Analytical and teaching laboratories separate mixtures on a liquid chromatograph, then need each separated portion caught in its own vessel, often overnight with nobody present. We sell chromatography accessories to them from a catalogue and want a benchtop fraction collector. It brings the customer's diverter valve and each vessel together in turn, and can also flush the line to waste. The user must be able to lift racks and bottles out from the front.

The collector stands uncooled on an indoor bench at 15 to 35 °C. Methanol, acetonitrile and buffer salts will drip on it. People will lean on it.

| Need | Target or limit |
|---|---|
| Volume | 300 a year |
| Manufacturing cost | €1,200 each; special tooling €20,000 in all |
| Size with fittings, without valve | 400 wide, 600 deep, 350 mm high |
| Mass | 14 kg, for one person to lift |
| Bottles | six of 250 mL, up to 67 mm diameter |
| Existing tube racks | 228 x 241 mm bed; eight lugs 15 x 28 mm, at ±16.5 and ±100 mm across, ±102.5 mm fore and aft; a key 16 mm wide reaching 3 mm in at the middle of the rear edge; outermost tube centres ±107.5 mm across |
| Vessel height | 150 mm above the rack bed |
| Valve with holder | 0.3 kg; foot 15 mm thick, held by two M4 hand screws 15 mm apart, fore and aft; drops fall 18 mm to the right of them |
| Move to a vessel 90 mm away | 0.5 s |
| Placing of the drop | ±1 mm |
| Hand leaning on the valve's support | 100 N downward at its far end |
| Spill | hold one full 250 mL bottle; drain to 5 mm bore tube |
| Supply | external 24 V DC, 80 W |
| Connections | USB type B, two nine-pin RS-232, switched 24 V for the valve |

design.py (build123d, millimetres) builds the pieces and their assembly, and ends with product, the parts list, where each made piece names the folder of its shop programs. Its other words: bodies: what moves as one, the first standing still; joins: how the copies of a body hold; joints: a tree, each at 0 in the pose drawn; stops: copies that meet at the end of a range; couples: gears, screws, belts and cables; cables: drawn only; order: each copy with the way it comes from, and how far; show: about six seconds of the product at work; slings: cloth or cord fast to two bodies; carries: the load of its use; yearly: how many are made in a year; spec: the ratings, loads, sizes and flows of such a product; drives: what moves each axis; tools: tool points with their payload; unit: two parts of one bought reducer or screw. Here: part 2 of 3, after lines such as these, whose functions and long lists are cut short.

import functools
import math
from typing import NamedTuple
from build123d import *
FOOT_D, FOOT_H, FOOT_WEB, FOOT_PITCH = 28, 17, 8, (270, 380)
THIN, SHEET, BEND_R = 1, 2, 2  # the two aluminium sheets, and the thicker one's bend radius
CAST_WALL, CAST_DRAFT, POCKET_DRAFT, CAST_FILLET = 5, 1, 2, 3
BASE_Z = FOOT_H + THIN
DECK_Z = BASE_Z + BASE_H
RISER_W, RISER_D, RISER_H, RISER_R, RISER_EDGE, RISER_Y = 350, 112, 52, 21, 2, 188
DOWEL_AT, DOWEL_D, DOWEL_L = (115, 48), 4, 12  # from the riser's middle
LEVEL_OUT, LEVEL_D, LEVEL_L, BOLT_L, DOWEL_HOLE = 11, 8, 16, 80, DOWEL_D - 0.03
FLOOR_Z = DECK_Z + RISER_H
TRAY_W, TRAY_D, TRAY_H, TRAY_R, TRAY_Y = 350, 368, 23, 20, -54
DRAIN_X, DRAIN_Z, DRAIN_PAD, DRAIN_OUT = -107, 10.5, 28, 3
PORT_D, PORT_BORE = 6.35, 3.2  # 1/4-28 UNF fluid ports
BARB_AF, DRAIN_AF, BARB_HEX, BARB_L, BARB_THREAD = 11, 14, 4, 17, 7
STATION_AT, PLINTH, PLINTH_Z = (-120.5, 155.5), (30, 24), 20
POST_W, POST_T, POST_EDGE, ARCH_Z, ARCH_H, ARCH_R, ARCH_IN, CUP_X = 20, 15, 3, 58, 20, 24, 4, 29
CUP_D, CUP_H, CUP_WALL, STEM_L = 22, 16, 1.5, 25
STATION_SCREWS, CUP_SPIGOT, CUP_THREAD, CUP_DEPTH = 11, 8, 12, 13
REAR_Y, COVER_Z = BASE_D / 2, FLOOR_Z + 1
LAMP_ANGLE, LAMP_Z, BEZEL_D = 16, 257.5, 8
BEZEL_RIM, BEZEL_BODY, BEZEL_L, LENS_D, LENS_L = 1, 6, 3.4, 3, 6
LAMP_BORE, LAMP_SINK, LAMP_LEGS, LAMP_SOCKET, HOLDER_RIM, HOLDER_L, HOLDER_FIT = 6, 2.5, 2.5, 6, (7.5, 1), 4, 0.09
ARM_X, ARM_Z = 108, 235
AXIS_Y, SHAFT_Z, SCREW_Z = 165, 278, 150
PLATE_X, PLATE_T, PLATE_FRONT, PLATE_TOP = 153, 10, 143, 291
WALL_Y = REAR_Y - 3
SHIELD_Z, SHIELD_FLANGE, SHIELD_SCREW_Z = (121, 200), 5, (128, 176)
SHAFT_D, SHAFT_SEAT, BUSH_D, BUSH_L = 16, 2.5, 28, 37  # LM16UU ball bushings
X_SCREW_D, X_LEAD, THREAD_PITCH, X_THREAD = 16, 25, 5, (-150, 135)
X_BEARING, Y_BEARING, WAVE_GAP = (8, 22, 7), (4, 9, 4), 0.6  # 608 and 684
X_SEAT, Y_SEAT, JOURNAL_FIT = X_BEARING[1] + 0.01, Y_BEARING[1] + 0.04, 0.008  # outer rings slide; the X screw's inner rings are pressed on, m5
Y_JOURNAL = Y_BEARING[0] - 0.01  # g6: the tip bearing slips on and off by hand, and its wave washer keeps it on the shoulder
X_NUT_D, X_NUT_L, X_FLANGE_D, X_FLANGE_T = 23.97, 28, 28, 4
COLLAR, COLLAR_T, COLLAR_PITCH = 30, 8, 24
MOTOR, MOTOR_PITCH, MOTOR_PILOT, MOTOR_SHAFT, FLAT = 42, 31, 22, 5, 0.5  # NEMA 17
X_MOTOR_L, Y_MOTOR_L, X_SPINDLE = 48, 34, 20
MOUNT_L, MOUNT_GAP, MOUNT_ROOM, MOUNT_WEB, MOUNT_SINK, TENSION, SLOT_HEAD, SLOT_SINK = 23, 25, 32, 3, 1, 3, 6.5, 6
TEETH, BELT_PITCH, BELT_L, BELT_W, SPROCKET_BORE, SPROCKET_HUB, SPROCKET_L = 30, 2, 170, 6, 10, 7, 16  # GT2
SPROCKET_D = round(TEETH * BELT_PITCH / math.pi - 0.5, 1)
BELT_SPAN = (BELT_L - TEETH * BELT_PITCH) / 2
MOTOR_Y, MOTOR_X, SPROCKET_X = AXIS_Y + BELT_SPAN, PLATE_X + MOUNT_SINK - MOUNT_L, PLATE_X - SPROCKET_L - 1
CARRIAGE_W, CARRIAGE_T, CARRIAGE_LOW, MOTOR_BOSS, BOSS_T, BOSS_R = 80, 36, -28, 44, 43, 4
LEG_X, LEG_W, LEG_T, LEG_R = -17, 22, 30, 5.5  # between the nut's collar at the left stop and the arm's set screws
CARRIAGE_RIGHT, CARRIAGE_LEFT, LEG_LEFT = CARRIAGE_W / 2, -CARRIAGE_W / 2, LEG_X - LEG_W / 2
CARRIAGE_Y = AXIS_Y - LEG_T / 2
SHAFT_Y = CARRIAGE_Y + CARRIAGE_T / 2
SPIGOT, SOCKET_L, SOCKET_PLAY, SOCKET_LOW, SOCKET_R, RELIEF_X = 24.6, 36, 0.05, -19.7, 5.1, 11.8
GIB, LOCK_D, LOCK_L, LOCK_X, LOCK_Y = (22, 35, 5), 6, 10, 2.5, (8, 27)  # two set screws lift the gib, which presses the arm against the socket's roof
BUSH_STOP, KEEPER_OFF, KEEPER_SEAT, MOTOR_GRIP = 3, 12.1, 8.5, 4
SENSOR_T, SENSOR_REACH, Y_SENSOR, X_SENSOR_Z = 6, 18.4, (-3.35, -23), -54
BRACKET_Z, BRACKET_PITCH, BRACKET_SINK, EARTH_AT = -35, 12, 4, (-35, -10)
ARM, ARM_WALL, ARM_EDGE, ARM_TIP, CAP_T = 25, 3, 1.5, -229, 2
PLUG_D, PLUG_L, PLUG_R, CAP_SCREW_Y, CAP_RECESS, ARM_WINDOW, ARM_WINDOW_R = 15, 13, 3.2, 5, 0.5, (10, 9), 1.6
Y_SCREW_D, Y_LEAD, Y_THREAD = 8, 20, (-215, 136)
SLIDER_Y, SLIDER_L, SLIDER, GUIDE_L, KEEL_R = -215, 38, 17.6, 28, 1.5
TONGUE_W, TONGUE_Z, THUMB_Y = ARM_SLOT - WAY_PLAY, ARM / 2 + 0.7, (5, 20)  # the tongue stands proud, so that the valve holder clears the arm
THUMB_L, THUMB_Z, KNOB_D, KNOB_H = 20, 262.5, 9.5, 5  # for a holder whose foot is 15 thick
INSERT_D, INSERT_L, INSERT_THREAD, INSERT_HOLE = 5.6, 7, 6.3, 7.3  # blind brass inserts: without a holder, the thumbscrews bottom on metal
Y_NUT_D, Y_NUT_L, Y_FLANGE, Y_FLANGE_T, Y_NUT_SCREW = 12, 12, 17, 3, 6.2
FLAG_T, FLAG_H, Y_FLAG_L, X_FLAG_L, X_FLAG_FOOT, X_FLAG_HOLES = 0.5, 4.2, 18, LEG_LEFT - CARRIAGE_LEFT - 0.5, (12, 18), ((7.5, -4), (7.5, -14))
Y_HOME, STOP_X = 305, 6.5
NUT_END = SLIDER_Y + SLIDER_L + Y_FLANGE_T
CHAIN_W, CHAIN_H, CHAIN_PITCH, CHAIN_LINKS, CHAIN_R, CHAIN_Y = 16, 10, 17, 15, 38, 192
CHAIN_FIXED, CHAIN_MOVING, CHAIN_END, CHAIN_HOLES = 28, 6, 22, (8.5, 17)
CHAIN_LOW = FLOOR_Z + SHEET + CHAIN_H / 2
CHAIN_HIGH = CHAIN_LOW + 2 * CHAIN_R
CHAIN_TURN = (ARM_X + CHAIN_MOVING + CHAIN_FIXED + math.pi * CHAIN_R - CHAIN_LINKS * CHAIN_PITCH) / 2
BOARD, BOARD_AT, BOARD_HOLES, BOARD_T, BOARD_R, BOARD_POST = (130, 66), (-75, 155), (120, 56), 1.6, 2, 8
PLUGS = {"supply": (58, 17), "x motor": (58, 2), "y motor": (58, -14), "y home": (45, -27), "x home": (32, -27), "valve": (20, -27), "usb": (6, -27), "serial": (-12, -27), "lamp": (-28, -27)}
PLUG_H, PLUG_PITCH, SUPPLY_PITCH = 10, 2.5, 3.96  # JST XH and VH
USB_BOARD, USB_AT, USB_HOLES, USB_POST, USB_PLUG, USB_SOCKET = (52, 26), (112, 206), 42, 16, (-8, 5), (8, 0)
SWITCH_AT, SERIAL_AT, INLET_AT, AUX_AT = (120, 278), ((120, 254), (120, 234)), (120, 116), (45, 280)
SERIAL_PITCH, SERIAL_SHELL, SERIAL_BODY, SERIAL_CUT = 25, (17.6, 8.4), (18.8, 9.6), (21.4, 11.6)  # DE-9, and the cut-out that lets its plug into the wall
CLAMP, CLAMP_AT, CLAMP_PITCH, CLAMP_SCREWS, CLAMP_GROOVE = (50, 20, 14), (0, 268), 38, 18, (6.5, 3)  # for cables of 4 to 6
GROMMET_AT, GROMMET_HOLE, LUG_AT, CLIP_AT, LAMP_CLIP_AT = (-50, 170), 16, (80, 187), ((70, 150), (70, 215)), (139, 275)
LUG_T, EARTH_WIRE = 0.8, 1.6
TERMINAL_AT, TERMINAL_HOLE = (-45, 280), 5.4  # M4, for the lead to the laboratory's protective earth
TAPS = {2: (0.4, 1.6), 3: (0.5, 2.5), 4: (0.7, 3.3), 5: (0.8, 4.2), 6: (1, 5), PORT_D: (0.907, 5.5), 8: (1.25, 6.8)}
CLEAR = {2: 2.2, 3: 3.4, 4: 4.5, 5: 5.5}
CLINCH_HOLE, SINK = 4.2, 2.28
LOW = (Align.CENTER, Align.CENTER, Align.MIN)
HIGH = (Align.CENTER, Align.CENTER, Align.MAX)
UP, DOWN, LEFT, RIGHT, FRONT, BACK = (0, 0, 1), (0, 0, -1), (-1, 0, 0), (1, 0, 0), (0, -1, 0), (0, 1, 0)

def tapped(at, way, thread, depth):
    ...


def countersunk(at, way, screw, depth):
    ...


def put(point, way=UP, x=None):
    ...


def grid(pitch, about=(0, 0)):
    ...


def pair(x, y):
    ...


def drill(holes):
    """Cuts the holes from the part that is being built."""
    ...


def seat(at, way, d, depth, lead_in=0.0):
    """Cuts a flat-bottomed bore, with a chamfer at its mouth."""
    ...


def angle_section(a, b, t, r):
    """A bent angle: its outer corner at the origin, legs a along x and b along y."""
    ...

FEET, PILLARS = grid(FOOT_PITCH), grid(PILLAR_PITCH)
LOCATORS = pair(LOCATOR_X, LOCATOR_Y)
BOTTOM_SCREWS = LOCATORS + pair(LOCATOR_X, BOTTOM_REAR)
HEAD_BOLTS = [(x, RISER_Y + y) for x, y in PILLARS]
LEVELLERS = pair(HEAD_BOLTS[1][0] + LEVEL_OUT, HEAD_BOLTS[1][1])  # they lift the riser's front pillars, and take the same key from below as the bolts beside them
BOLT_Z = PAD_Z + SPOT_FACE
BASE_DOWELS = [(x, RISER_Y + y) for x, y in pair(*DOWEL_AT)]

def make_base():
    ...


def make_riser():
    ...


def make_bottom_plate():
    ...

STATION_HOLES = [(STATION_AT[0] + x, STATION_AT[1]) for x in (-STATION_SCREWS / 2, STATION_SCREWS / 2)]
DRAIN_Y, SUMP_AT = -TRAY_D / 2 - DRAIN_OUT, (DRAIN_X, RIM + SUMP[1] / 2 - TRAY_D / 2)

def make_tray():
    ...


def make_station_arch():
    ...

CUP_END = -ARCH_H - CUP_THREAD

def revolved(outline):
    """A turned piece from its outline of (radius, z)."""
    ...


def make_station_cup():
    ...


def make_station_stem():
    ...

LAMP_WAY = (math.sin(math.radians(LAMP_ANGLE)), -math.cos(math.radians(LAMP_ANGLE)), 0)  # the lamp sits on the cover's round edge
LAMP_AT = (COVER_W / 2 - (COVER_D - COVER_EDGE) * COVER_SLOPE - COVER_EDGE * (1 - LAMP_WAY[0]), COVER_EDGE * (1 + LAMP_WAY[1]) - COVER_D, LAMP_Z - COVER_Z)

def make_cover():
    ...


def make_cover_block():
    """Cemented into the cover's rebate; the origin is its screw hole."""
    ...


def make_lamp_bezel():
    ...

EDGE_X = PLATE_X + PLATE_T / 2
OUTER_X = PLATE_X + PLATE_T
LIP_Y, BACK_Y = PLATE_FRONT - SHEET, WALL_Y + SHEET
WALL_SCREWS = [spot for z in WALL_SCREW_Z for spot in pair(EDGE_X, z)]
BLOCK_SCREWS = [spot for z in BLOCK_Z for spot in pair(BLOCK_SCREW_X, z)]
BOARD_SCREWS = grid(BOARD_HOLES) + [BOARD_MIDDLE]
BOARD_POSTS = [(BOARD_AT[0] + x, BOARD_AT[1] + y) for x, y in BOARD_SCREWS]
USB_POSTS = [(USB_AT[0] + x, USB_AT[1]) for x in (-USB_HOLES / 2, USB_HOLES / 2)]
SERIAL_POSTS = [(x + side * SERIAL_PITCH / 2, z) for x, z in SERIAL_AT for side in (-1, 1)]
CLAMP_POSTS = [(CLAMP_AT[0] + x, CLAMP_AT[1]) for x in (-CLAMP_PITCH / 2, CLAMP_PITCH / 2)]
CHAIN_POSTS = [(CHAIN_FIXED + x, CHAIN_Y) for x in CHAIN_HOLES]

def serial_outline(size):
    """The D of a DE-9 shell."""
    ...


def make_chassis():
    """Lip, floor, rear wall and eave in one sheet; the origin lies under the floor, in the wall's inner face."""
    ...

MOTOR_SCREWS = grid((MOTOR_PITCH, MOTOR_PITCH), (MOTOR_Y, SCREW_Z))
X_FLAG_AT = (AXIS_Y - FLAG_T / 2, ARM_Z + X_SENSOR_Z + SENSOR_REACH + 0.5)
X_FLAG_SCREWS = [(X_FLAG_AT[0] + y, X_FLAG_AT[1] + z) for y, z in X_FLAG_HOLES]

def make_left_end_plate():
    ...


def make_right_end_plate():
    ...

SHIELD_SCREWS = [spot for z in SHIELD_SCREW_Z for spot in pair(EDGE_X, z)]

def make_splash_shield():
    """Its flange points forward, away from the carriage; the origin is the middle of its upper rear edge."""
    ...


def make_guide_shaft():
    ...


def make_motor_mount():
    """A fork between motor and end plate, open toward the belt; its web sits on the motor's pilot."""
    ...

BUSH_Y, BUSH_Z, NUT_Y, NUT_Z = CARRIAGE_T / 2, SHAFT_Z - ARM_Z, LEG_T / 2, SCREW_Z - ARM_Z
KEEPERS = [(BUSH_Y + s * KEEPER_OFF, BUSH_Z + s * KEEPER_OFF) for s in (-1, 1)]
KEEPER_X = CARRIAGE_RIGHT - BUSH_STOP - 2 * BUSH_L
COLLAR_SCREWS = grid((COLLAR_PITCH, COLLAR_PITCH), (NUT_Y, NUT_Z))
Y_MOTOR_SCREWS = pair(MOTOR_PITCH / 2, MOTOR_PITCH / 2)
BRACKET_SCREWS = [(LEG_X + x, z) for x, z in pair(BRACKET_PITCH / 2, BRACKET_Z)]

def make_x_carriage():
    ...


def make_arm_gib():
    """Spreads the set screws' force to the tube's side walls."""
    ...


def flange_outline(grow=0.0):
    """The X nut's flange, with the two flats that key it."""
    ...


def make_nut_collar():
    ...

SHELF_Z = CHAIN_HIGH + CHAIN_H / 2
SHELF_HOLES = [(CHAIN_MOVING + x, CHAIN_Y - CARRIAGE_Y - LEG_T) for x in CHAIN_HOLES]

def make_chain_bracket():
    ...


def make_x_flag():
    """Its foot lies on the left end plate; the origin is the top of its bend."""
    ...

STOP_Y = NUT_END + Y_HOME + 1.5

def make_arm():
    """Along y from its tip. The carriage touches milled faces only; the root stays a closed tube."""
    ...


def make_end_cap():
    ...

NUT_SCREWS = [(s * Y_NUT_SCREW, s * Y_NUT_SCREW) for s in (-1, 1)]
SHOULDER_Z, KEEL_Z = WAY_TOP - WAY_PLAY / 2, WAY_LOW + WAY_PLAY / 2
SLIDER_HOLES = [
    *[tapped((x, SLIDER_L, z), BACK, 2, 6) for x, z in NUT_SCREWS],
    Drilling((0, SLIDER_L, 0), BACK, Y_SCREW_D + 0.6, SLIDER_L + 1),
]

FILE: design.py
def make_y_carriage():
    """Its tongue runs in the slot and takes the valve holder, its keel in the groove, and its shoulders under the lips."""
    with BuildPart() as slider:
        with BuildSketch(Plane.XZ):
            Rectangle(SLIDER, SLIDER)
        extrude(amount=-SLIDER_L)
        with BuildSketch():
            with Locations((0, GUIDE_L / 2)):
                Rectangle(SLIDER, GUIDE_L)
        extrude(amount=SHOULDER_Z)
        with BuildSketch():
            with Locations((0, GUIDE_L / 2)):
                SlotOverall(GUIDE_L, TONGUE_W, rotation=90)
        extrude(amount=TONGUE_Z)
        with BuildSketch():
            with Locations((0, GUIDE_L / 2)):
                RectangleRounded(TONGUE_W, GUIDE_L, KEEL_R)
        extrude(amount=KEEL_Z)
        for y in THUMB_Y:
            seat((0, y, TONGUE_Z), UP, INSERT_D, INSERT_HOLE)
        seat((0, SLIDER_L, 0), BACK, Y_NUT_D + 0.1, Y_NUT_L + 0.3, 0.3)
        drill(SLIDER_HOLES)
    return slider.part


Y_FLAG_FOOT = Y_NUT_SCREW + Y_SENSOR[0] + FLAG_T / 2 + FLAG_H / 2


def make_y_flag():
    """The origin is its screw hole."""
    with BuildPart() as flag:
        extrude(Pos(X=Y_FLAG_FOOT - FLAG_H / 2) * Rot(Z=90) * angle_section(Y_FLAG_L, Y_FLAG_FOOT, FLAG_T, FLAG_T), amount=FLAG_H / 2, both=True)
        seat((0, 0, 0), FRONT, CLEAR[2], FLAG_T)
    return flag.part


KNOB_OUTSIDE = [(KNOB_D / 2 - 0.3, 0), (KNOB_D / 2, 0.3), (KNOB_D / 2, KNOB_H - 0.7), (KNOB_D / 2 - 0.7, KNOB_H)]
KNOB_BORE = (6.9, 4)  # pressed on the knurled head of an ISO 4762 M4 screw


def make_thumbscrew_knob():
    return revolved([(KNOB_BORE[0] / 2, 0), *KNOB_OUTSIDE, (0, KNOB_H), (0, KNOB_BORE[1]), (KNOB_BORE[0] / 2, KNOB_BORE[1])])


# ---------------------------------------------------------------- boards and cable block

def bare_board(size, holes, legs, leg_d):
    """legs: the large plated holes of its heaviest socket."""
    with BuildPart() as board:
        with BuildSketch():
            RectangleRounded(*size, BOARD_R)
            with Locations(*holes):
                Circle(1.6, mode=Mode.SUBTRACT)
            with Locations(*legs):
                Circle(leg_d / 2, mode=Mode.SUBTRACT)
        extrude(amount=BOARD_T)
    return board.part


def make_main_board():
    x, y = PLUGS["supply"]
    return bare_board(BOARD, BOARD_SCREWS, [(x + 0.55, y + side * SUPPLY_PITCH / 2) for side in (-1, 1)], 1.7)


def make_usb_board():
    return bare_board(USB_BOARD, pair(USB_HOLES / 2, 0), [(USB_SOCKET[0] + x, USB_SOCKET[1]) for x in (-6, 6)], 2.3)


CLAMP_HOLES = [
    *[tapped((x, y, 0), DOWN, 4, 9.2) for x, y in pair(CLAMP_PITCH / 2, 0)],
    *[tapped((x, y, CLAMP[2]), UP, 4, CLAMP[2] + 1.5) for x, y in pair(CLAMP_SCREWS / 2, 0)],
]


def make_cable_block():
    """The valve's cable lies in its groove, under the heads of two knurled screws."""
    with BuildPart() as block:
        with BuildSketch():
            RectangleRounded(*CLAMP[:2], 3)
        extrude(amount=CLAMP[2])
        with Locations((0, 0, CLAMP[2])):
            Box(CLAMP_GROOVE[0], CLAMP[1], CLAMP_GROOVE[1], align=HIGH, mode=Mode.SUBTRACT)
        drill(CLAMP_HOLES)
    return block.part


# ---------------------------------------------------------------- bought parts

KEYS, SMALL_KEYS = {2: 1.5, 3: 2.5, 4: 3, 5: 4}, {3: 2, 4: 2.5, 5: 3}


def screw(head, d, length, key, key_depth):
    """head: its outline from the shank to the top; the origin is in the face that bears."""
    top = head[-1][1]
    with BuildPart() as bolt:
        add(revolved([(0, -length), (0.38 * d, -length), (d / 2, 0.12 * d - length), *head, (0, top)]))
        with BuildSketch(Plane.XY.offset(top)):
            RegularPolygon(key / 2, 6, major_radius=False)
        extrude(amount=-key_depth, mode=Mode.SUBTRACT)
    return bolt.part


def make_cap_screw(d, length):
    r = {2: 3.8, 3: 5.5, 4: 7, 5: 8.5}[d] / 2
    return screw([(d / 2, 0), (r, 0), (r, 0.9 * d), (0.9 * r, d)], d, length, KEYS[d], 0.55 * d)


def make_button_screw(d, length):
    r, h = 0.95 * d, 0.55 * d
    return screw([(d / 2, 0), (r, 0), (r, 0.15 * h), (0.9 * r, 0.4 * h), (0.42 * r, h)], d, length, SMALL_KEYS[d], 0.6 * h)


def make_sunk_screw(d, length):
    return screw([(d / 2, -0.62 * d), (1.12 * d, 0)], d, length, SMALL_KEYS[d], 0.44 * d)


def make_set_screw(d, length):
    return screw([(d / 2, 0)], d, length, d / 2, 0.39 * length if length < 6 else 2)


def make_knurled_screw(d, length):
    """With the head of DIN 653."""
    r, h = 2 * d, 3.5
    with BuildPart() as bolt:
        add(revolved([(0, -length), (0.38 * d, -length), (d / 2, 0.12 * d - length), (d / 2, 0), (r, 0), (r, h), (0, h)]))
        with BuildSketch():
            with PolarLocations(r + 0.2, 24):
                Circle(0.6)
        extrude(amount=h, mode=Mode.SUBTRACT)
    return bolt.part


def make_ring(bore, outside, length, start=0.0):
    return revolved([(bore / 2, start), (outside / 2, start), (outside / 2, start + length), (bore / 2, start + length)])


def make_blind_insert():
    return revolved([(2, 0), (INSERT_D / 2, 0), (INSERT_D / 2, -INSERT_L), (0, -INSERT_L), (0, -INSERT_THREAD), (2, -INSERT_THREAD)])


def make_bearing_rings(size):
    bore, outside, width = size
    track = round(bore + 0.32 * (outside - bore), 1)
    r, shield, big = track / 2, outside / 2 - 0.13 * (outside - bore), outside / 2
    balls = [(r, 0.35 * width), (1.08 * r, 0.35 * width), (1.08 * r, 0.65 * width), (r, 0.65 * width)]
    race = [(u + 0.05, z + math.copysign(0.02, z - width / 2)) for u, z in balls[::-1]]
    inner = revolved([(bore / 2, 0), (r, 0), *balls, (r, width), (bore / 2, width)])
    outer = revolved([(r + 0.05, 0.3), (shield, 0.3), (shield, 0), (big, 0), (big, width), (shield, width), (shield, width - 0.3), (r + 0.05, width - 0.3), *race])
    return inner, outer


def make_ball_bushing():
    r, grooves = BUSH_D / 2, [(5.25, 6.85), (BUSH_L - 6.85, BUSH_L - 5.25)]
    outside = [spot for a, b in grooves for spot in ((r, a), (r - 0.5, a), (r - 0.5, b), (r, b))]
    return revolved([(SHAFT_D / 2 + 0.02, 0), (r, 0), *outside, (r, BUSH_L), (SHAFT_D / 2 + 0.02, BUSH_L)])


def make_hex_nut(d, flats, height):
    with BuildPart() as nut:
        with BuildSketch():
            RegularPolygon(flats / 2, 6, major_radius=False)
            Circle(d / 2, mode=Mode.SUBTRACT)
        extrude(amount=height)
    return nut.part


def make_clinch_nut():
    return revolved([(1.5, -0.9), (CLINCH_HOLE / 2, -0.9), (CLINCH_HOLE / 2, 0), (3.15, 0), (3.15, 1.5), (1.5, 1.5)])


def make_terminal_nut():
    """A clinch nut M4, for the earth terminal."""
    r = TERMINAL_HOLE / 2
    return revolved([(2, -1.3), (r, -1.3), (r, 0), (3.95, 0), (3.95, 2), (2, 2)])


def make_dowel():
    r = DOWEL_D / 2
    return revolved([(0, 0), (r - 0.4, 0), (r, 0.4), (r, DOWEL_L - 0.4), (r - 0.4, DOWEL_L), (0, DOWEL_L)])


def make_foot():
    return revolved([(2.75, 0), (2.75, -FOOT_WEB), (6, -FOOT_WEB), (6.5, -FOOT_H), (FOOT_D / 2 - 3, -FOOT_H), (FOOT_D / 2 - 2, 1 - FOOT_H), (FOOT_D / 2, 0)])


def make_hose_barb(flats):
    tip = BARB_HEX + BARB_L
    with BuildPart() as barb:
        with BuildSketch():
            RegularPolygon(flats / 2, 6, major_radius=False)
        extrude(amount=BARB_HEX)
        add(revolved([(0, -BARB_THREAD), (PORT_D / 2, -BARB_THREAD), (PORT_D / 2, BARB_HEX), (2.6, BARB_HEX + 1), (2.6, BARB_HEX + 6), (3.4, BARB_HEX + 6.5), (2.2, tip), (0, tip)]))
        seat((0, 0, tip), UP, PORT_BORE, tip + BARB_THREAD)
    return barb.part


def rolled_thread(d, lead, length):
    """A right-hand multi-start thread along z from 0."""
    starts = round(lead / THREAD_PITCH)
    with BuildSketch() as section:
        Circle(d / 2)
        with PolarLocations(d / 2 + 0.8, starts):
            Circle(0.13 * d + 1.1, mode=Mode.SUBTRACT)
    return Solid.extrude_linear_with_rotation(section.face(), (0, 0, 0), (0, 0, length), 360 * length / lead)


def flat_on(d, start, end):
    """Cuts a flat for a set screw, on the +x side of a shaft along z."""
    add(Solid.make_box(d, d, end - start, Plane((d / 2 - FLAT, -d / 2, start))), mode=Mode.SUBTRACT)


def make_x_screw():
    (start, end), journal, collar = X_THREAD, (X_BEARING[0] + JOURNAL_FIT) / 2, SPROCKET_BORE / 2 - 0.01
    tip = PLATE_X + X_BEARING[2]
    half = [(journal - 0.5, tip), (journal, tip - 0.5), (journal, PLATE_X), (collar, PLATE_X)]
    with BuildPart() as spindle:
        add(rolled_thread(X_SCREW_D, X_LEAD, end - start).moved(Pos(Z=start)))
        add(revolved([(0, tip), *half, (collar, end), (0, end)]))
        add(revolved([(0, -tip), *[(r, -z) for r, z in half], (collar, start), (0, start)]))
        flat_on(SPROCKET_BORE, SPROCKET_X + 0.5, SPROCKET_X + SPROCKET_HUB)
    return spindle.part


def make_x_nut():
    with BuildPart() as nut:
        extrude(flange_outline(), amount=X_FLANGE_T, dir=UP)
        Cylinder(X_NUT_D / 2, X_NUT_L, align=HIGH)
        seat((0, 0, X_FLANGE_T), UP, X_SCREW_D + 0.1, X_FLANGE_T + X_NUT_L)
    return nut.part


Y_BEARING_Y = ARM_TIP + PLUG_L - CAP_RECESS


def make_y_screw():
    """The threaded length of the Y motor's own shaft; the wave washer at its tip presses it against the motor's thrust bearing."""
    (start, end), journal, tip, shank = Y_THREAD, Y_JOURNAL / 2, Y_BEARING_Y - Y_BEARING[2], 2.5
    with BuildPart() as spindle:
        add(rolled_thread(Y_SCREW_D, Y_LEAD, end - start).moved(Pos(Z=start)))
        add(revolved([(0, tip), (journal - 0.3, tip), (journal, tip + 0.3), (journal, Y_BEARING_Y), (shank, Y_BEARING_Y), (shank, start), (0, start)]))
    return spindle.part


def make_y_nut():
    with BuildPart() as nut:
        with BuildSketch():
            RectangleRounded(Y_FLANGE, Y_FLANGE, 1)
            with Locations(*[(x, -z) for x, z in NUT_SCREWS]):
                Circle(CLEAR[2] / 2, mode=Mode.SUBTRACT)
        extrude(amount=Y_FLANGE_T)
        Cylinder(Y_NUT_D / 2, Y_NUT_L, align=HIGH)
        seat((0, 0, Y_FLANGE_T), UP, Y_SCREW_D + 0.1, Y_FLANGE_T + Y_NUT_L)
    return nut.part


MOTOR_HOLES, MOTOR_TAP, MOTOR_PLUG = grid((MOTOR_PITCH, MOTOR_PITCH)), 5, 5


def make_stator(length, shaft):
    """The shaft points along +z from the front face; the plug stands on the +y side."""
    with BuildPart() as motor:
        for top, height, corner in ((0, 8, 3), (-8, length - 17, 5.5), (9 - length, 9, 3)):
            with BuildSketch(Plane.XY.offset(top)) as layer:
                Rectangle(MOTOR, MOTOR)
                chamfer(layer.vertices(), corner)
            extrude(amount=-height)
        Cylinder(MOTOR_PILOT / 2, 2, align=LOW)
        with Locations((0, (MOTOR + MOTOR_PLUG) / 2, 4.5 - length)):
            Box(16, MOTOR_PLUG, 7)
        seat((0, 0, 2), UP, shaft + 0.06, length)
        for x, y in MOTOR_HOLES:
            seat((x, y, 0), UP, 3, MOTOR_TAP)
    return motor.part


def make_x_rotor():
    r, rear = MOTOR_SHAFT / 2, 2.2 - X_MOTOR_L
    with BuildPart() as rotor:
        add(revolved([(0, rear), (r, rear), (r, X_SPINDLE - 0.3), (r - 0.3, X_SPINDLE), (0, X_SPINDLE)]))
        flat_on(MOTOR_SHAFT, 4, X_SPINDLE)
    return rotor.part


def make_y_rotor():
    """The bright neck that runs on as the Y screw."""
    r, rear, neck = Y_SCREW_D / 2, 2.2 - Y_MOTOR_L, CARRIAGE_Y + BOSS_T - Y_THREAD[1]
    return revolved([(0, rear), (r, rear), (r, neck), (0, neck)])


def make_sprocket(bore, flanges):
    """With two flanges it guides the belt; with one, its free end slips into the belt's loop."""
    r, rim = SPROCKET_D / 2, SPROCKET_D / 2 + 2
    end = [(rim, SPROCKET_L - 1), (rim, SPROCKET_L)] if flanges == 2 else [(r - 1, SPROCKET_L)]
    with BuildPart() as wheel:
        add(revolved([(bore / 2, 0), (r, 0), (r, SPROCKET_HUB), (rim, SPROCKET_HUB), (rim, SPROCKET_HUB + 1), (r, SPROCKET_HUB + 1), (r, SPROCKET_L - 1), *end, (bore / 2, SPROCKET_L)]))
        with BuildSketch(Plane.XY.offset(SPROCKET_HUB + 1)):
            with PolarLocations(r - 0.2, TEETH):
                Circle(0.56)
        extrude(amount=SPROCKET_L - SPROCKET_HUB - flanges, mode=Mode.SUBTRACT)
        seat((r, 0, SPROCKET_HUB / 2), RIGHT, 3, r)
    return wheel.part


def make_belt():
    with BuildPart() as belt:
        with BuildSketch():
            SlotCenterToCenter(BELT_SPAN, SPROCKET_D + 1.4)
            SlotCenterToCenter(BELT_SPAN, SPROCKET_D, mode=Mode.SUBTRACT)
        extrude(amount=BELT_W / 2, both=True)
    return belt.part


def make_home_sensor():
    """A slotted light gate; the origin is its screw hole, and the forks point along +y."""
    shoulder, gap = SENSOR_REACH - 8, SENSOR_REACH - 5.9
    with BuildPart() as sensor:
        with BuildSketch():
            Polygon((-6, -4), (6, -4), (6, shoulder), (4, shoulder), (4, SENSOR_REACH), (1.5, SENSOR_REACH), (1.5, gap), (-1.5, gap), (-1.5, SENSOR_REACH), (-4, SENSOR_REACH), (-4, shoulder), (-6, shoulder), align=None)
            Circle(1.6, mode=Mode.SUBTRACT)
        extrude(amount=SENSOR_T)
    return sensor.part


def chain_point(run):
    """So far along the chain from its fixed end: x and z from the middle of its loop."""
    lower, arc = CHAIN_FIXED - CHAIN_TURN, math.pi * CHAIN_R
    if run <= lower:
        return (lower - run, -CHAIN_R)
    if run <= lower + arc:
        turn = (run - lower) / CHAIN_R
        return (-CHAIN_R * math.sin(turn), -CHAIN_R * math.cos(turn))
    return (run - lower - arc, CHAIN_R)


CHAIN_PINS = [chain_point(k * CHAIN_PITCH) for k in range(CHAIN_LINKS + 1)]
CHAIN_TONGUE = 3


def make_cable_chain():
    """In the plane of its loop, about the loop's middle."""
    cheek, bar = 1, 1.2
    with BuildPart() as chain:
        for k, (a, b) in enumerate(zip(CHAIN_PINS, CHAIN_PINS[1:])):
            link = Plane(origin=((a[0] + b[0]) / 2, (a[1] + b[1]) / 2, 0), x_dir=(b[0] - a[0], b[1] - a[1], 0), z_dir=UP)
            half = CHAIN_W / 2 - cheek * (k % 2)
            with BuildSketch(link.offset(half - cheek), link.offset(-half)):
                SlotCenterToCenter(math.dist(a, b), CHAIN_H - 0.2)
            extrude(amount=cheek)
            with BuildSketch(link):
                with Locations((0, (CHAIN_H - bar) / 2 - 0.2), (0, (bar - CHAIN_H) / 2 + 0.2)):
                    Rectangle(6, bar)
            extrude(amount=half - cheek, both=True)
    return chain.part


def make_chain_end():
    """Its cheeks take the last link's pin, which is the origin; the tongue lies on the +y side."""
    with BuildPart() as end:
        Cylinder(CHAIN_H / 2 - 0.1, CHAIN_W - 2)
        Box(CHAIN_H, CHAIN_H, CHAIN_W - 4, mode=Mode.SUBTRACT)
        with Locations((CHAIN_END / 2, (CHAIN_H - CHAIN_TONGUE) / 2)):
            Box(CHAIN_END, CHAIN_TONGUE, CHAIN_W - 2)
        drill([countersunk((along, CHAIN_H / 2 - CHAIN_TONGUE, 0), FRONT, 3, CHAIN_TONGUE + 1) for along in CHAIN_HOLES])
        # A tie through this channel grips the leads; it isn't drawn
        with Locations((sum(CHAIN_HOLES) / 2, CHAIN_H / 2)):
            Box(2.7, 2.2, CHAIN_W, mode=Mode.SUBTRACT)
    return end.part


def make_plug(poles, pitch=PLUG_PITCH):
    """A keyed board socket with its plug in it."""
    length = (poles - 1) * pitch + 4.9
    with BuildPart() as plug:
        Box(length, 5.8, 7, align=LOW)
        Box(length - 1.6, 4.2, PLUG_H, align=LOW)
        with Locations((0, 2.5)):
            Box(1.2, 1.6, PLUG_H - 1, align=LOW)
    return plug.part


def make_side_plug():
    """The same, lying on the board with its lead toward +y."""
    with BuildPart() as plug:
        Box(3 * PLUG_PITCH + 4.9, 10, 6, align=LOW)
        with Locations((0, 3, 0.9)):
            Box(3 * PLUG_PITCH + 3.3, 10, 4.2, align=LOW)
    return plug.part


def make_usb_socket():
    """USB 2.0 type B, upright."""
    with BuildPart() as socket:
        Box(12, 11, 16, align=LOW)
        with BuildSketch(Plane.XY.offset(16)) as mouth:
            Rectangle(8.5, 7.8)
            chamfer(mouth.vertices().group_by(Axis.Y)[0], 1.5)
            Rectangle(5.6, 3.2, mode=Mode.SUBTRACT)
        extrude(amount=-9, mode=Mode.SUBTRACT)
    return socket.part


def make_rocker_switch():
    with BuildPart() as switch:
        Box(21, 15, 2, align=LOW)
        Box(19, 12.7, 11, align=HIGH)
        with BuildSketch(Plane.XZ):
            Polygon((-8.3, 2), (8.3, 2), (8.3, 5), (0, 3), (-8.3, 3), align=None)
            Polygon((-9.5, -7), (9.5, -7), (10, -SHEET - 0.05), (-10, -SHEET - 0.05), align=None)
        extrude(amount=5, both=True)
        with Locations((-3.5, 0, -11), (3.5, 0, -11)):
            Box(0.8, 4.8, 6, align=HIGH)
    return switch.part


def make_power_inlet():
    return revolved([(0, -13), (3.25, -13), (3.25, -8), (4, -8), (4, 0), (5, 0), (5, 2), (2.8, 2), (2.8, -7), (1, -7), (1, 1), (0, 1)])


def make_aux_socket():
    with BuildPart() as socket:
        add(revolved([(0, -14), (4.5, -14), (4.5, -10), (6, -10), (6, 0), (8, 0), (8, 2), (6, 2), (6, 7), (4.5, 7), (4.5, 3), (0, 3)]))
        with BuildSketch(Plane.XY.offset(3)):
            with PolarLocations(2.5, 3):
                Circle(0.6)
        extrude(amount=-4, mode=Mode.SUBTRACT)
    return socket.part


def make_serial_socket():
    """DE-9; the origin lies in the face of its flange."""
    with BuildPart() as socket:
        with BuildSketch():
            RectangleRounded(31, 12.5, 1)
        extrude(amount=-1)
        extrude(serial_outline(SERIAL_SHELL), amount=6, dir=UP)
        extrude(serial_outline(SERIAL_BODY), amount=8, dir=DOWN)
        with Locations(*pair(SERIAL_PITCH / 2, 0)):
            Cylinder(2.7, 4.5, align=HIGH)
            Cylinder(1.5, 4.5, align=HIGH, mode=Mode.SUBTRACT)
        with BuildSketch(Plane.XY.offset(6)):
            with Locations(*[(2.77 * k / 2, 1.42 if k % 2 == 0 else -1.42) for k in range(-4, 5)]):
                Circle(0.55)
        extrude(amount=-4, mode=Mode.SUBTRACT)
    return socket.part


def make_jack_screw():
    with BuildPart() as post:
        with BuildSketch():
            RegularPolygon(2.5, 6, major_radius=False, rotation=30)
        extrude(amount=4)
        Cylinder(1.5, 6, align=HIGH)
        seat((0, 0, 4), UP, 2.4, 3)
    return post.part


def make_lamp():
    with BuildPart() as lamp:
        Cylinder(1.5, 5.16, align=LOW)
        fillet(lamp.edges().sort_by(Axis.Z)[-1], 1.45)
        Cylinder(1.9, 1, align=LOW)
        with Locations(*pair(LAMP_LEGS / 2, 0)):
            Box(0.5, 0.5, 4, align=HIGH)
    return lamp.part


def make_lamp_holder():
    """Pushes into the end plate's edge; the lamp's flange seats in it from behind."""
    r, (rim_d, rim) = (LAMP_BORE + HOLDER_FIT) / 2, HOLDER_RIM
    return revolved([(1.5, rim), (rim_d / 2, rim), (rim_d / 2, 0), (r, 0), (r, 0.3 - HOLDER_L), (r - 0.3, -HOLDER_L), (1.95, -HOLDER_L), (1.95, 1 - LAMP_SINK), (1.5, 1 - LAMP_SINK)])


def make_lamp_lens():
    """A light pipe; the origin is its domed tip."""
    with BuildPart() as lens:
        Cylinder(LENS_D / 2, LENS_L, align=HIGH)
        fillet(lens.edges().sort_by(Axis.Z)[-1], 1.2)
    return lens.part


def make_lamp_socket():
    """Pushes on the lamp's legs."""
    with BuildPart() as socket:
        Box(2 * LAMP_LEGS, LAMP_LEGS, LAMP_SOCKET, align=HIGH)
        with Locations(*pair(LAMP_LEGS / 2, 0)):
            Box(0.46, 0.5, 4, align=HIGH, mode=Mode.SUBTRACT)
    return socket.part


def make_grommet():
    r = GROMMET_HOLE / 2
    return revolved([(4, -1.5), (r + 1.5, -1.5), (r + 1.5, 0), (r, 0), (r, SHEET), (r + 2.5, SHEET), (r + 2, SHEET + 1.5), (4, SHEET + 1.5)])


def make_ring_lug():
    with BuildPart() as lug:
        with BuildSketch():
            Circle(3)
            Rectangle(10, 3, align=(Align.MIN, Align.CENTER))
            Circle(1.6, mode=Mode.SUBTRACT)
        extrude(amount=LUG_T)
        with Locations((8, 0)):
            Box(5, 3, 3, align=LOW)
    return lug.part


def make_cable_clip():
    with BuildPart() as clip:
        with BuildSketch():
            RectangleRounded(14, 26, 2)
        extrude(amount=1.5)
        Box(6, 22, 9.5, align=LOW)
        with Locations((0, 0, 1.5)):
            Box(6, 19, 6.5, align=LOW, mode=Mode.SUBTRACT)
    return clip.part


# ---------------------------------------------------------------- assembly

def on_carriage(x, y, z):
    return (ARM_X + x, CARRIAGE_Y + y, ARM_Z + z)


def on_arm(y, x=0.0, z=0.0):
    return (ARM_X + x, y, ARM_Z + z)


def on_tray(x, y, z):
    return (x, TRAY_Y + y, DECK_Z + z)


def on_station(z):
    return on_tray(STATION_AT[0] + CUP_X, STATION_AT[1], PLINTH_Z + ARCH_Z + z)


def in_bezel(depth):
    return tuple(Vector(0, REAR_Y, COVER_Z) + Vector(LAMP_AT) - Vector(LAMP_WAY) * depth)


def in_lamp_bore(depth):
    return (EDGE_X, PLATE_FRONT + depth, LAMP_Z)


def on_board(plug, height=0.0):
    return (BOARD_AT[0] + PLUGS[plug][0], BOARD_Y - BOARD_T - height, BOARD_AT[1] + PLUGS[plug][1])


def on_usb_board(x, y, height=0.0):
    return (USB_AT[0] + x, USB_Y + BOARD_T + height, USB_AT[1] - y)


BOARD_Y, USB_Y = BACK_Y - BOARD_POST, BACK_Y - USB_POST - BOARD_T
SET_SCREW_Z = SPROCKET_X + SPROCKET_HUB / 2

if __name__ == "__main__":
    button3x6, sunk3x8, button4x8, cap3x30 = make_button_screw(3, 6), make_sunk_screw(3, 8), make_button_screw(4, 8), make_cap_screw(3, 30)
    x_inner, x_outer = make_bearing_rings(X_BEARING)
    y_inner, y_outer = make_bearing_rings(Y_BEARING)
    foot, foot_screw, dowel, locator, head_bolt = make_foot(), make_button_screw(5, 16), make_dowel(), make_cap_screw(5, 8), make_cap_screw(5, BOLT_L)
    leveller, lock_screw, station_screw = make_set_screw(LEVEL_D, LEVEL_L), make_set_screw(LOCK_D, LOCK_L), make_sunk_screw(4, 30)
    block, insert, button3x8, button4x10 = make_cover_block(), make_ring(3, 4, 6, -6), make_button_screw(3, 8), make_button_screw(4, 10)
    clinch, board_post, usb_post = make_clinch_nut(), make_ring(3, CLINCH_HOLE, BOARD_POST), make_ring(3, CLINCH_HOLE, USB_POST)
    serial, jack_screw, clamp_screw, clip, lug = make_serial_socket(), make_jack_screw(), make_knurled_screw(4, 10), make_cable_clip(), make_ring_lug()
    shaft_screw, bushing, cap3x16, cap3x8, cap2x8 = make_sunk_screw(5, 16), make_ball_bushing(), make_cap_screw(3, 16), make_cap_screw(3, 8), make_cap_screw(2, 8)
    sensor, sensor_screw, set3x5, thumbscrew, knob = make_home_sensor(), make_button_screw(3, 12), make_set_screw(3, 5), make_cap_screw(4, THUMB_L), make_thumbscrew_knob()
    chain_end, plug2, plug3, plug4, thumb_insert = make_chain_end(), make_plug(2), make_plug(3), make_plug(4), make_blind_insert()
    x_bearings = [put((side * PLATE_X, AXIS_Y, SCREW_Z), (side, 0, 0)) for side in (-1, 1)]
    x_motor, y_motor = put((MOTOR_X, MOTOR_Y, SCREW_Z), RIGHT), put(on_carriage(0, BOSS_T, 0), FRONT, LEFT)
    nut_place = put(on_carriage(LEG_LEFT, NUT_Y, NUT_Z), LEFT)
    assembly = Compound(children=[
        Pos(Z=BASE_Z) * make_base(),  # Base-1
        Pos(Z=FOOT_H) * make_bottom_plate(),  # Bottom plate-1

        *[put((x, y, FOOT_H), DOWN) * button4x8 for x, y in BOTTOM_SCREWS],  # Bottom screw
        *[Pos(x, y, FOOT_H) * foot for x, y in FEET],  # Foot
        *[put((x, y, FOOT_H - FOOT_WEB), DOWN) * foot_screw for x, y in FEET],  # Foot screw
        *[Pos(x, y, DECK_Z) * locator for x, y in LOCATORS],  # Tray locator
        *[Pos(x, y, DECK_Z - CAST_WALL) * dowel for x, y in BASE_DOWELS],  # Dowel
        Pos(0, RISER_Y, DECK_Z) * make_riser(),  # Riser-1
        *[put((x, y, BASE_Z + BOLT_Z), DOWN) * head_bolt for x, y in HEAD_BOLTS],  # Head bolt
        *[put((x, y, DECK_Z - LEVEL_L), DOWN) * leveller for x, y in LEVELLERS],  # Levelling screw
        Pos(on_tray(0, 0, 0)) * make_tray(),  # Tray-1
        put(on_tray(DRAIN_X, DRAIN_Y, DRAIN_Z), FRONT) * make_hose_barb(DRAIN_AF),  # Drain barb-1
        Pos(on_tray(*STATION_AT, PLINTH_Z)) * make_station_arch(),  # Station arch-1
        *[put(on_tray(x, y, 0), DOWN) * station_screw for x, y in STATION_HOLES],  # Station screw
        Pos(on_station(ARCH_H)) * make_station_cup(),  # Station cup-1
        Pos(on_station(0)) * make_station_stem(),  # Station stem-1
        put(on_station(-STEM_L), DOWN, BACK) * make_hose_barb(BARB_AF),  # Hose barb-1
        Pos(0, REAR_Y, COVER_Z) * make_cover(),  # Cover-1
        *[Pos(x, WALL_Y, z) * Rot(Y=180 * (x < 0)) * block for x, z in BLOCK_SCREWS],  # Cover block
        *[put((x, WALL_Y, z), BACK) * insert for x, z in BLOCK_SCREWS],  # Cover insert
        *[put((x, BACK_Y, z), BACK) * button3x8 for x, z in BLOCK_SCREWS],  # Cover screw
        put(in_bezel(0), LAMP_WAY) * make_lamp_bezel(),  # Lamp bezel-1
        put(in_bezel(-BEZEL_RIM), LAMP_WAY) * make_lamp_lens(),  # Lamp lens-1
        put(in_lamp_bore(0), FRONT) * make_lamp_holder(),  # Lamp holder-1
        put(in_lamp_bore(LAMP_SINK), FRONT, UP) * make_lamp(),  # Lamp-1
        put(in_lamp_bore(HOLDER_L + 0.5), FRONT, UP) * make_lamp_socket(),  # Lamp socket-1
        Pos(0, WALL_Y, FLOOR_Z) * make_chassis(),  # Chassis-1
        put((-PLATE_X, AXIS_Y, SCREW_Z), RIGHT) * make_left_end_plate(),  # Left end plate-1
        put((PLATE_X, AXIS_Y, SCREW_Z), RIGHT) * make_right_end_plate(),  # Right end plate-1
        *[put((x, BACK_Y, z), BACK) * button4x10 for x, z in WALL_SCREWS],  # Wall screw
        Pos(0, PLATE_FRONT, SHIELD_Z[1]) * make_splash_shield(),  # Splash shield-1
        *[put((x, PLATE_FRONT - THIN, z), FRONT) * button3x8 for x, z in SHIELD_SCREWS],  # Shield screw
        put((0, SHAFT_Y, SHAFT_Z), RIGHT) * make_guide_shaft(),  # Guide shaft-1
        *[put((side * OUTER_X, SHAFT_Y, SHAFT_Z), (side, 0, 0)) * shaft_screw for side in (-1, 1)],  # Shaft screw
        put((0, AXIS_Y, SCREW_Z), RIGHT, FRONT) * make_x_screw(),  # X screw-1
        *[place * x_inner for place in x_bearings],  # X bearing inner ring
        *[place * x_outer for place in x_bearings],  # X bearing outer ring
        x_bearings[0] * make_ring(17.5, 21.6, WAVE_GAP, X_BEARING[2]),  # X wave washer-1
        put((SPROCKET_X, AXIS_Y, SCREW_Z), RIGHT, FRONT) * make_sprocket(SPROCKET_BORE, 2),  # Screw sprocket-1
        put((SET_SCREW_Z, AXIS_Y - SPROCKET_BORE / 2 + FLAT - 5, SCREW_Z), FRONT) * set3x5,  # Sprocket set screw-1
        put((SPROCKET_X, MOTOR_Y, SCREW_Z), RIGHT, FRONT) * make_sprocket(MOTOR_SHAFT, 1),  # Motor sprocket-1
        put((SET_SCREW_Z, MOTOR_Y - MOTOR_SHAFT / 2 + FLAT - 5, SCREW_Z), FRONT) * set3x5,  # Sprocket set screw-2
        put((SPROCKET_X + (SPROCKET_HUB + SPROCKET_L) / 2, AXIS_Y + BELT_SPAN / 2, SCREW_Z), RIGHT) * make_belt(),  # Belt-1
        x_motor * make_motor_mount(),  # Motor mount-1
        x_motor * Rot(Z=180) * make_stator(X_MOTOR_L, MOTOR_SHAFT),  # X motor-1
        x_motor * Rot(Z=180) * make_x_rotor(),  # X rotor-1
        *[put((OUTER_X - SLOT_SINK, y, z), RIGHT) * cap3x30 for y, z in MOTOR_SCREWS],  # X motor screw
        Pos(-PLATE_X, *X_FLAG_AT) * make_x_flag(),  # X flag-1
        *[put((FLAG_T - PLATE_X, y, z), RIGHT) * button3x6 for y, z in X_FLAG_SCREWS],  # X flag screw
        Pos(on_carriage(0, 0, 0)) * make_x_carriage(),  # X carriage-1
        *[put(on_carriage(KEEPER_X + k * BUSH_L, BUSH_Y, BUSH_Z), RIGHT) * bushing for k in (1, 0)],  # Ball bushing
        *[put(on_carriage(KEEPER_X, y, z), LEFT) * button4x8 for y, z in KEEPERS],  # Bushing screw
        nut_place * make_x_nut(),  # X nut-1
        nut_place * make_nut_collar(),  # Nut collar-1
        *[put(on_carriage(LEG_LEFT - COLLAR_T, y, z), LEFT) * cap3x16 for y, z in COLLAR_SCREWS],  # Collar screw
        y_motor * make_stator(Y_MOTOR_L, Y_SCREW_D),  # Y motor-1
        y_motor * make_y_rotor(),  # Y rotor-1
        *[put(on_carriage(x, BOSS_T - MOTOR_GRIP, z), FRONT) * cap3x8 for x, z in Y_MOTOR_SCREWS],  # Y motor screw
        put(on_carriage(LEG_LEFT, NUT_Y, X_SENSOR_Z), LEFT, FRONT) * sensor,  # Home sensor-1
        put(on_carriage(Y_SENSOR[0], 0, Y_SENSOR[1]), FRONT) * sensor,  # Home sensor-2
        put(on_carriage(LEG_LEFT - SENSOR_T, NUT_Y, X_SENSOR_Z), LEFT) * sensor_screw,  # Sensor screw-1
        put(on_carriage(Y_SENSOR[0], -SENSOR_T, Y_SENSOR[1]), FRONT) * sensor_screw,  # Sensor screw-2
        Pos(ARM_X, CARRIAGE_Y + LEG_T, SHELF_Z) * make_chain_bracket(),  # Chain bracket-1
        *[put(on_carriage(x, LEG_T + SHEET, z), BACK) * clinch for x, z in BRACKET_SCREWS],  # Bracket nut
        *[put(on_carriage(x, BRACKET_SINK, z), FRONT) * cap3x30 for x, z in BRACKET_SCREWS],  # Bracket screw
        put((CHAIN_TURN, CHAIN_Y, CHAIN_LOW + CHAIN_R), FRONT) * make_cable_chain(),  # Cable chain-1
        put((CHAIN_FIXED, CHAIN_Y, CHAIN_LOW), BACK) * chain_end,  # Chain end-1
        put((ARM_X + CHAIN_MOVING, CHAIN_Y, CHAIN_HIGH), FRONT) * chain_end,  # Chain end-2
        *[put((x, y, FLOOR_Z), DOWN) * clinch for x, y in CHAIN_POSTS],  # Chain floor nut
        *[Pos(x, y, FLOOR_Z + SHEET + CHAIN_TONGUE) * sunk3x8 for x, y in CHAIN_POSTS],  # Chain floor screw
        *[Pos(ARM_X + x, CHAIN_Y, SHELF_Z + SHEET) * clinch for x, y in SHELF_HOLES],  # Chain bracket nut
        *[put((ARM_X + x, CHAIN_Y, SHELF_Z - CHAIN_TONGUE), DOWN) * sunk3x8 for x, y in SHELF_HOLES],  # Chain bracket screw
        put((*LUG_AT, FLOOR_Z), DOWN) * clinch,  # Earth nut-1
        put((*LUG_AT, FLOOR_Z + SHEET), UP, LEFT) * lug,  # Earth lug-1
        put(on_carriage(EARTH_AT[0], 0, EARTH_AT[1]), FRONT, DOWN) * lug,  # Earth lug-2
        put((*LUG_AT, FLOOR_Z + SHEET + LUG_T), UP, BACK) * lug,  # Earth lug-3
        Pos(*LUG_AT, FLOOR_Z + SHEET + 2 * LUG_T) * button3x6,  # Earth screw-1
        put(on_carriage(EARTH_AT[0], -LUG_T, EARTH_AT[1]), FRONT) * button3x6,  # Earth screw-2
        put((TERMINAL_AT[0], WALL_Y, TERMINAL_AT[1]), FRONT) * make_terminal_nut(),  # Terminal nut-1
        put((TERMINAL_AT[0], BACK_Y, TERMINAL_AT[1]), BACK) * button4x8,  # Terminal screw-1
        Pos(on_arm(ARM_TIP)) * make_arm(),  # Arm-1
        Pos(on_carriage(0, SOCKET_L / 2, -SPIGOT / 2)) * make_arm_gib(),  # Arm gib-1
        *[put(on_carriage(LOCK_X, y, -SPIGOT / 2 - GIB[2] - LOCK_L), DOWN) * lock_screw for y in LOCK_Y],  # Arm set screw
        put(on_arm(STOP_Y, STOP_X, -ARM / 2), DOWN) * make_set_screw(3, 6),  # Y stop screw-1
        Pos(on_arm(ARM_TIP)) * make_end_cap(),  # End cap-1
        put(on_arm(ARM_TIP + CAP_SCREW_Y, 0, -ARM / 2), DOWN) * make_sunk_screw(3, 10),  # Cap screw-1
        put(on_arm(Y_BEARING_Y), FRONT) * y_inner,  # Y bearing inner ring-1
        put(on_arm(Y_BEARING_Y), FRONT) * y_outer,  # Y bearing outer ring-1
        put(on_arm(Y_BEARING_Y), FRONT) * make_ring(6.9, 8.8, WAVE_GAP, Y_BEARING[2]),  # Y wave washer-1
        put(on_arm(0), BACK, LEFT) * make_y_screw(),  # Y screw-1
        Pos(on_arm(SLIDER_Y)) * make_y_carriage(),  # Y carriage-1
        put(on_arm(SLIDER_Y + SLIDER_L), BACK) * make_y_nut(),  # Y nut-1
        Pos(on_arm(NUT_END, *NUT_SCREWS[0])) * make_y_flag(),  # Y flag-1
        *[put(on_arm(NUT_END + FLAG_T * (x < 0), x, z), BACK) * cap2x8 for x, z in NUT_SCREWS],  # Y nut screw
        *[Pos(on_arm(SLIDER_Y + y, 0, TONGUE_Z)) * thumb_insert for y in THUMB_Y],  # Carriage insert
        *[Pos(ARM_X, SLIDER_Y + y, THUMB_Z) * thumbscrew for y in THUMB_Y],  # Thumbscrew
        *[Pos(ARM_X, SLIDER_Y + y, THUMB_Z) * knob for y in THUMB_Y],  # Thumbscrew knob
        put((BOARD_AT[0], BOARD_Y, BOARD_AT[1]), FRONT) * make_main_board(),  # Main board-1
        *[put((x, BACK_Y, z), FRONT) * board_post for x, z in BOARD_POSTS],  # Board standoff
        *[put((x, BOARD_Y - BOARD_T, z), FRONT) * button3x6 for x, z in BOARD_POSTS],  # Board screw
        put(on_board("supply"), FRONT, UP) * make_plug(2, SUPPLY_PITCH),  # Supply plug-1
        *[put(on_board(name), FRONT, UP) * plug4 for name in ("x motor", "y motor")],  # Motor plug
        *[put(on_board(name), FRONT) * plug3 for name in ("x home", "y home")],  # Sensor plug
        put(on_board("valve"), FRONT) * plug2,  # Valve plug-1
        put(on_board("lamp"), FRONT) * plug2,  # Lamp plug-1
        put(on_board("usb"), FRONT) * plug4,  # Link plug-1
        put(on_board("serial"), FRONT) * make_plug(6),  # Serial plug-1
        put((USB_AT[0], USB_Y, USB_AT[1]), BACK) * make_usb_board(),  # USB board-1
        put(on_usb_board(*USB_PLUG), BACK) * make_side_plug(),  # Side plug-1
        put(on_usb_board(*USB_SOCKET), BACK) * make_usb_socket(),  # USB socket-1
        *[put((x, BACK_Y, z), FRONT) * usb_post for x, z in USB_POSTS],  # USB standoff
        *[put((x, USB_Y, z), FRONT) * button3x6 for x, z in USB_POSTS],  # USB screw
        put((SWITCH_AT[0], BACK_Y, SWITCH_AT[1]), BACK) * make_rocker_switch(),  # Power switch-1
        put((INLET_AT[0], BACK_Y, INLET_AT[1]), BACK) * make_power_inlet(),  # Power inlet-1
        put((INLET_AT[0], WALL_Y, INLET_AT[1]), FRONT) * make_hex_nut(8, 13, 4),  # Inlet nut-1
        put((AUX_AT[0], BACK_Y, AUX_AT[1]), BACK) * make_aux_socket(),  # Valve socket-1
        put((AUX_AT[0], WALL_Y, AUX_AT[1]), FRONT) * make_hex_nut(12, 18, 6),  # Socket nut-1
        *[put((x, WALL_Y, z), BACK, LEFT) * serial for x, z in SERIAL_AT],  # Serial socket
        *[put((x, BACK_Y, z), BACK) * jack_screw for x, z in SERIAL_POSTS],  # Jack screw
        put((CLAMP_AT[0], BACK_Y, CLAMP_AT[1]), BACK) * make_cable_block(),  # Cable block-1
        *[put((x, WALL_Y, z), FRONT) * button4x10 for x, z in CLAMP_POSTS],  # Block screw
        *[put((CLAMP_AT[0] + x, BACK_Y + CLAMP[2], CLAMP_AT[1]), BACK) * clamp_screw for x, y in pair(CLAMP_SCREWS / 2, 0)],  # Cable screw
        Pos(*GROMMET_AT, FLOOR_Z) * make_grommet(),  # Grommet-1
        *[put((x, WALL_Y, z), FRONT, RIGHT if (x, z) == LAMP_CLIP_AT else UP) * clip for x, z in (*CLIP_AT, LAMP_CLIP_AT)],  # Cable clip
    ])


def made(folder, material, finish, **more):
    return {"folder": folder, "material": material, "finish": finish, **more}


def thread(male, d, pitch, start, end):
    return {"male": male, "d": d, "pitch": pitch, "from": start, "to": end}


def unit(name, material, finish, grams, *threads):
    return {"bought": name, "material": material, "finish": finish, "grams": grams, **({"threads": list(threads)} if threads else {})}


def copies(name, count):
    return [f"{name}-{k + 1}" for k in range(count)]


def step(names, way, travel):
    return {"put": [names] if isinstance(names, str) else names, "from": way, "travel": travel}


def group(name, first, *steps):
    return {"group": name, "steps": [{"put": [first] if isinstance(first, str) else first}, *steps]}


BLACK, BLACK_ANODISED, BLACK_PLASTIC, WHITE = "#1d1c21 paint", "black anodised", "#1a1a1d plastic", "#f6f7f8 plastic"
MACHINED, BENT = "aluminium 6061-T6", "aluminium 5052-H32"
STAINLESS = {"material": "stainless steel 304", "finish": "stainless steel"}  # A2 fasteners, for solvents and buffers
X_SET = f"lead screw {X_SCREW_D} x {X_LEAD}, five starts, PTFE coated, with acetal nut"
X_STEPPER = f"stepper motor NEMA 17 x {X_MOTOR_L}, shaft {MOTOR_SHAFT} x {X_SPINDLE} with flat, 1.8 degrees, 1.2 A, 0.45 N m, 24 V drive"
Y_SET = f"stepper motor NEMA 17 x {Y_MOTOR_L}, 1.8 degrees, 1.0 A, 0.26 N m, 24 V drive, with bearings for 200 N of thrust and integral lead screw {Y_SCREW_D} x {Y_LEAD}, four starts, PTFE coated, with acetal nut"
MOTOR_THREADS = [thread(False, 3, 0.5, [x, y, 0], [x, y, -MOTOR_TAP]) for x, y in MOTOR_HOLES]
CHAIN_SET = "cable chain 16 x 10, R38, 15 links with end brackets"
BOARD_PLUGS = ["Supply plug-1", *copies("Motor plug", 2), *copies("Sensor plug", 2), "Valve plug-1", "Lamp plug-1", "Link plug-1", "Serial plug-1"]
STANDARD = {
    "Bottom screw": "ISO7380 M4x8", "Foot screw": "ISO7380 M5x16", "Tray locator": "ISO4762 M5x8", "Dowel": "ISO2338 4x12", "Head bolt": f"ISO4762 M5x{BOLT_L}",
    "Station screw": "ISO10642 M4x30", "Cover insert": "INSERT M3x6", "Cover screw": "ISO7380 M3x8", "Wall screw": "ISO7380 M4x10",
    "Shield screw": "ISO7380 M3x8", "Shaft screw": "ISO10642 M5x16", "X bearing inner ring": "BEARING 608", "X bearing outer ring": "BEARING 608",
    "Sprocket set screw": "ISO4026 M3x5", "X motor screw": "ISO4762 M3x30", "X flag screw": "ISO7380 M3x6", "Bushing screw": "ISO7380 M4x8", "Collar screw": "ISO4762 M3x16",
    "Y motor screw": "ISO4762 M3x8", "Sensor screw": "ISO7380 M3x12", "Bracket nut": "CLINCH M3", "Bracket screw": "ISO4762 M3x30",
    "Chain floor screw": "ISO10642 M3x8", "Chain floor nut": "CLINCH M3", "Chain bracket screw": "ISO10642 M3x8", "Chain bracket nut": "CLINCH M3",
    "Levelling screw": f"ISO4026 M{LEVEL_D}x{LEVEL_L}", "Earth nut": "CLINCH M3", "Earth screw": "ISO7380 M3x6", "Terminal screw": "ISO7380 M4x8", "Arm set screw": f"ISO4026 M{LOCK_D}x{LOCK_L}",
    "Y stop screw": "ISO4026 M3x6", "Y bearing inner ring": "BEARING 684", "Y bearing outer ring": "BEARING 684", "Y nut screw": "ISO4762 M2x8",
    "Board standoff": "STANDOFF M3x8", "Board screw": "ISO7380 M3x6", "USB standoff": "STANDOFF M3x16", "USB screw": "ISO7380 M3x6",
    "Inlet nut": "ISO4035 M8x1", "Socket nut": "ISO4035 M12x1", "Block screw": "ISO7380 M4x10", "Power inlet": "JACK 5.5x2.1",
}
PIECES = {
    "Base": made("base", "aluminium A356", BLACK),
    "Riser": made("riser", "aluminium A356", BLACK),
    "Bottom plate": made("bottom_plate", BENT, BLACK),
    "Tray": made("tray", "HDPE", WHITE),
    "Station arch": made("station_arch", "HDPE", WHITE),
    "Station cup": made("station_cup", "PP", "#e9ebeb plastic", threads=[thread(True, CUP_SPIGOT, 1.25, [0, 0, CUP_END], [0, 0, 2 - ARCH_H])]),
    "Station stem": made("station_stem", "PP", WHITE, threads=[thread(False, CUP_SPIGOT, 1.25, [0, 0, 0], [0, 0, -CUP_THREAD - 2])]),
    "Cover": made("cover", "ABS", "#cfd2d0 paint"),
    "Cover block": made("cover_block", "ABS", "#cfd2d0 plastic"),
    "Lamp bezel": made("lamp_bezel", MACHINED, "grey anodised"),
    "Chassis": made("chassis", BENT, BLACK),
    "Left end plate": made("left_end_plate", MACHINED, BLACK_ANODISED),
    "Right end plate": made("right_end_plate", MACHINED, BLACK_ANODISED),
    "Splash shield": made("splash_shield", BENT, BLACK),
    "Guide shaft": made("guide_shaft", "hardened shaft steel", "chrome"),
    "Motor mount": made("motor_mount", MACHINED, BLACK_ANODISED),
    "X flag": made("x_flag", "stainless steel 304", "stainless steel"),
    "X carriage": made("x_carriage", MACHINED, BLACK_ANODISED),
    "Nut collar": made("nut_collar", MACHINED, BLACK_ANODISED),
    "Chain bracket": made("chain_bracket", BENT, BLACK_ANODISED),
    "Arm gib": made("arm_gib", "stainless steel 304", "stainless steel"),
    "Arm": made("arm", "aluminium 6063-T6", BLACK_ANODISED),
    "End cap": made("end_cap", "acetal (POM)", BLACK_PLASTIC),
    "Y carriage": made("y_carriage", "acetal (POM)", BLACK_PLASTIC),
    "Y flag": made("y_flag", "stainless steel 304", "stainless steel"),
    "Thumbscrew knob": made("thumbscrew_knob", "acetal (POM)", BLACK_PLASTIC),
    "Main board": made("main_board", "FR4", "green plastic"),
    "USB board": made("usb_board", "FR4", "green plastic"),
    "Cable block": made("cable_block", "acetal (POM)", BLACK_PLASTIC),
    **{name: {"bought": size, **(STAINLESS if size.startswith("ISO") else {})} for name, size in STANDARD.items()},
    "Thumbscrew": {"bought": f"ISO4762 M4x{THUMB_L}", **STAINLESS},
    "Cap screw": {"bought": "ISO10642 M3x10", "material": "PEEK", "finish": BLACK_PLASTIC},
    "Lamp": {"bought": "LED 3", "finish": "#9fb4d8 plastic"},
    "Lamp holder": unit(f"push-in holder for a 3 mm lamp, for a hole of {LAMP_BORE}", "PA6", BLACK_PLASTIC, 0.1),
    "Lamp lens": unit(f"light pipe {LENS_D} x {LENS_L}, domed", "PC", "clear", 0.1),
    "Lamp socket": unit("push-on socket for a leaded lamp, 2 poles", "PA6", BLACK_PLASTIC, 0.2),
    "Foot": unit("rubber foot 28 x 17 with steel washer", "rubber", "black rubber", 11),
    "Carriage insert": unit(f"blind heat-set insert M4, {INSERT_D} x {INSERT_L}, knurled", "brass C360", "brass", 0.8, thread(False, 4, 0.7, [0, 0, 0], [0, 0, -INSERT_THREAD])),
    "Cable screw": unit("knurled screw DIN 653 M4x10", "stainless steel 303", "stainless steel", 6, thread(True, 4, 0.7, [0, 0, 0], [0, 0, -10])),
    **{name: unit(f"hose barb for 5 mm tube, hexagon {flats}, self-sealing taper thread 1/4-28", "PP", "#eceae6 plastic", 1, thread(True, PORT_D, TAPS[PORT_D][0], [0, 0, 0], [0, 0, -BARB_THREAD]))
       for name, flats in (("Hose barb", BARB_AF), ("Drain barb", DRAIN_AF))},
    "X screw": unit(X_SET, "stainless steel 303", "blackened steel", 360),
    "X nut": unit(X_SET, "acetal (POM)", BLACK_PLASTIC, 12),
    "Y screw": unit(Y_SET, "stainless steel 303", "blackened steel", 104),
    "Y nut": unit(Y_SET, "acetal (POM)", BLACK_PLASTIC, 2),
    "X wave washer": unit("wave washer for a 608 bearing, 1.5 free, 35 N as fitted", "stainless spring steel 301", "stainless steel", 0.3),
    "Y wave washer": unit("wave washer for a 684 bearing, 1.1 free, 8 N as fitted", "stainless spring steel 301", "stainless steel", 0.1),
    "X motor": unit(X_STEPPER, "steel DC01", "#2a2a2c paint", 370, *MOTOR_THREADS),
    "X rotor": unit(X_STEPPER, "steel C45", "steel", 10),
    "Y motor": unit(Y_SET, "steel DC01", "#2a2a2c paint", 213, *MOTOR_THREADS),
    "Y rotor": unit(Y_SET, "stainless steel 303", "stainless steel", 35),
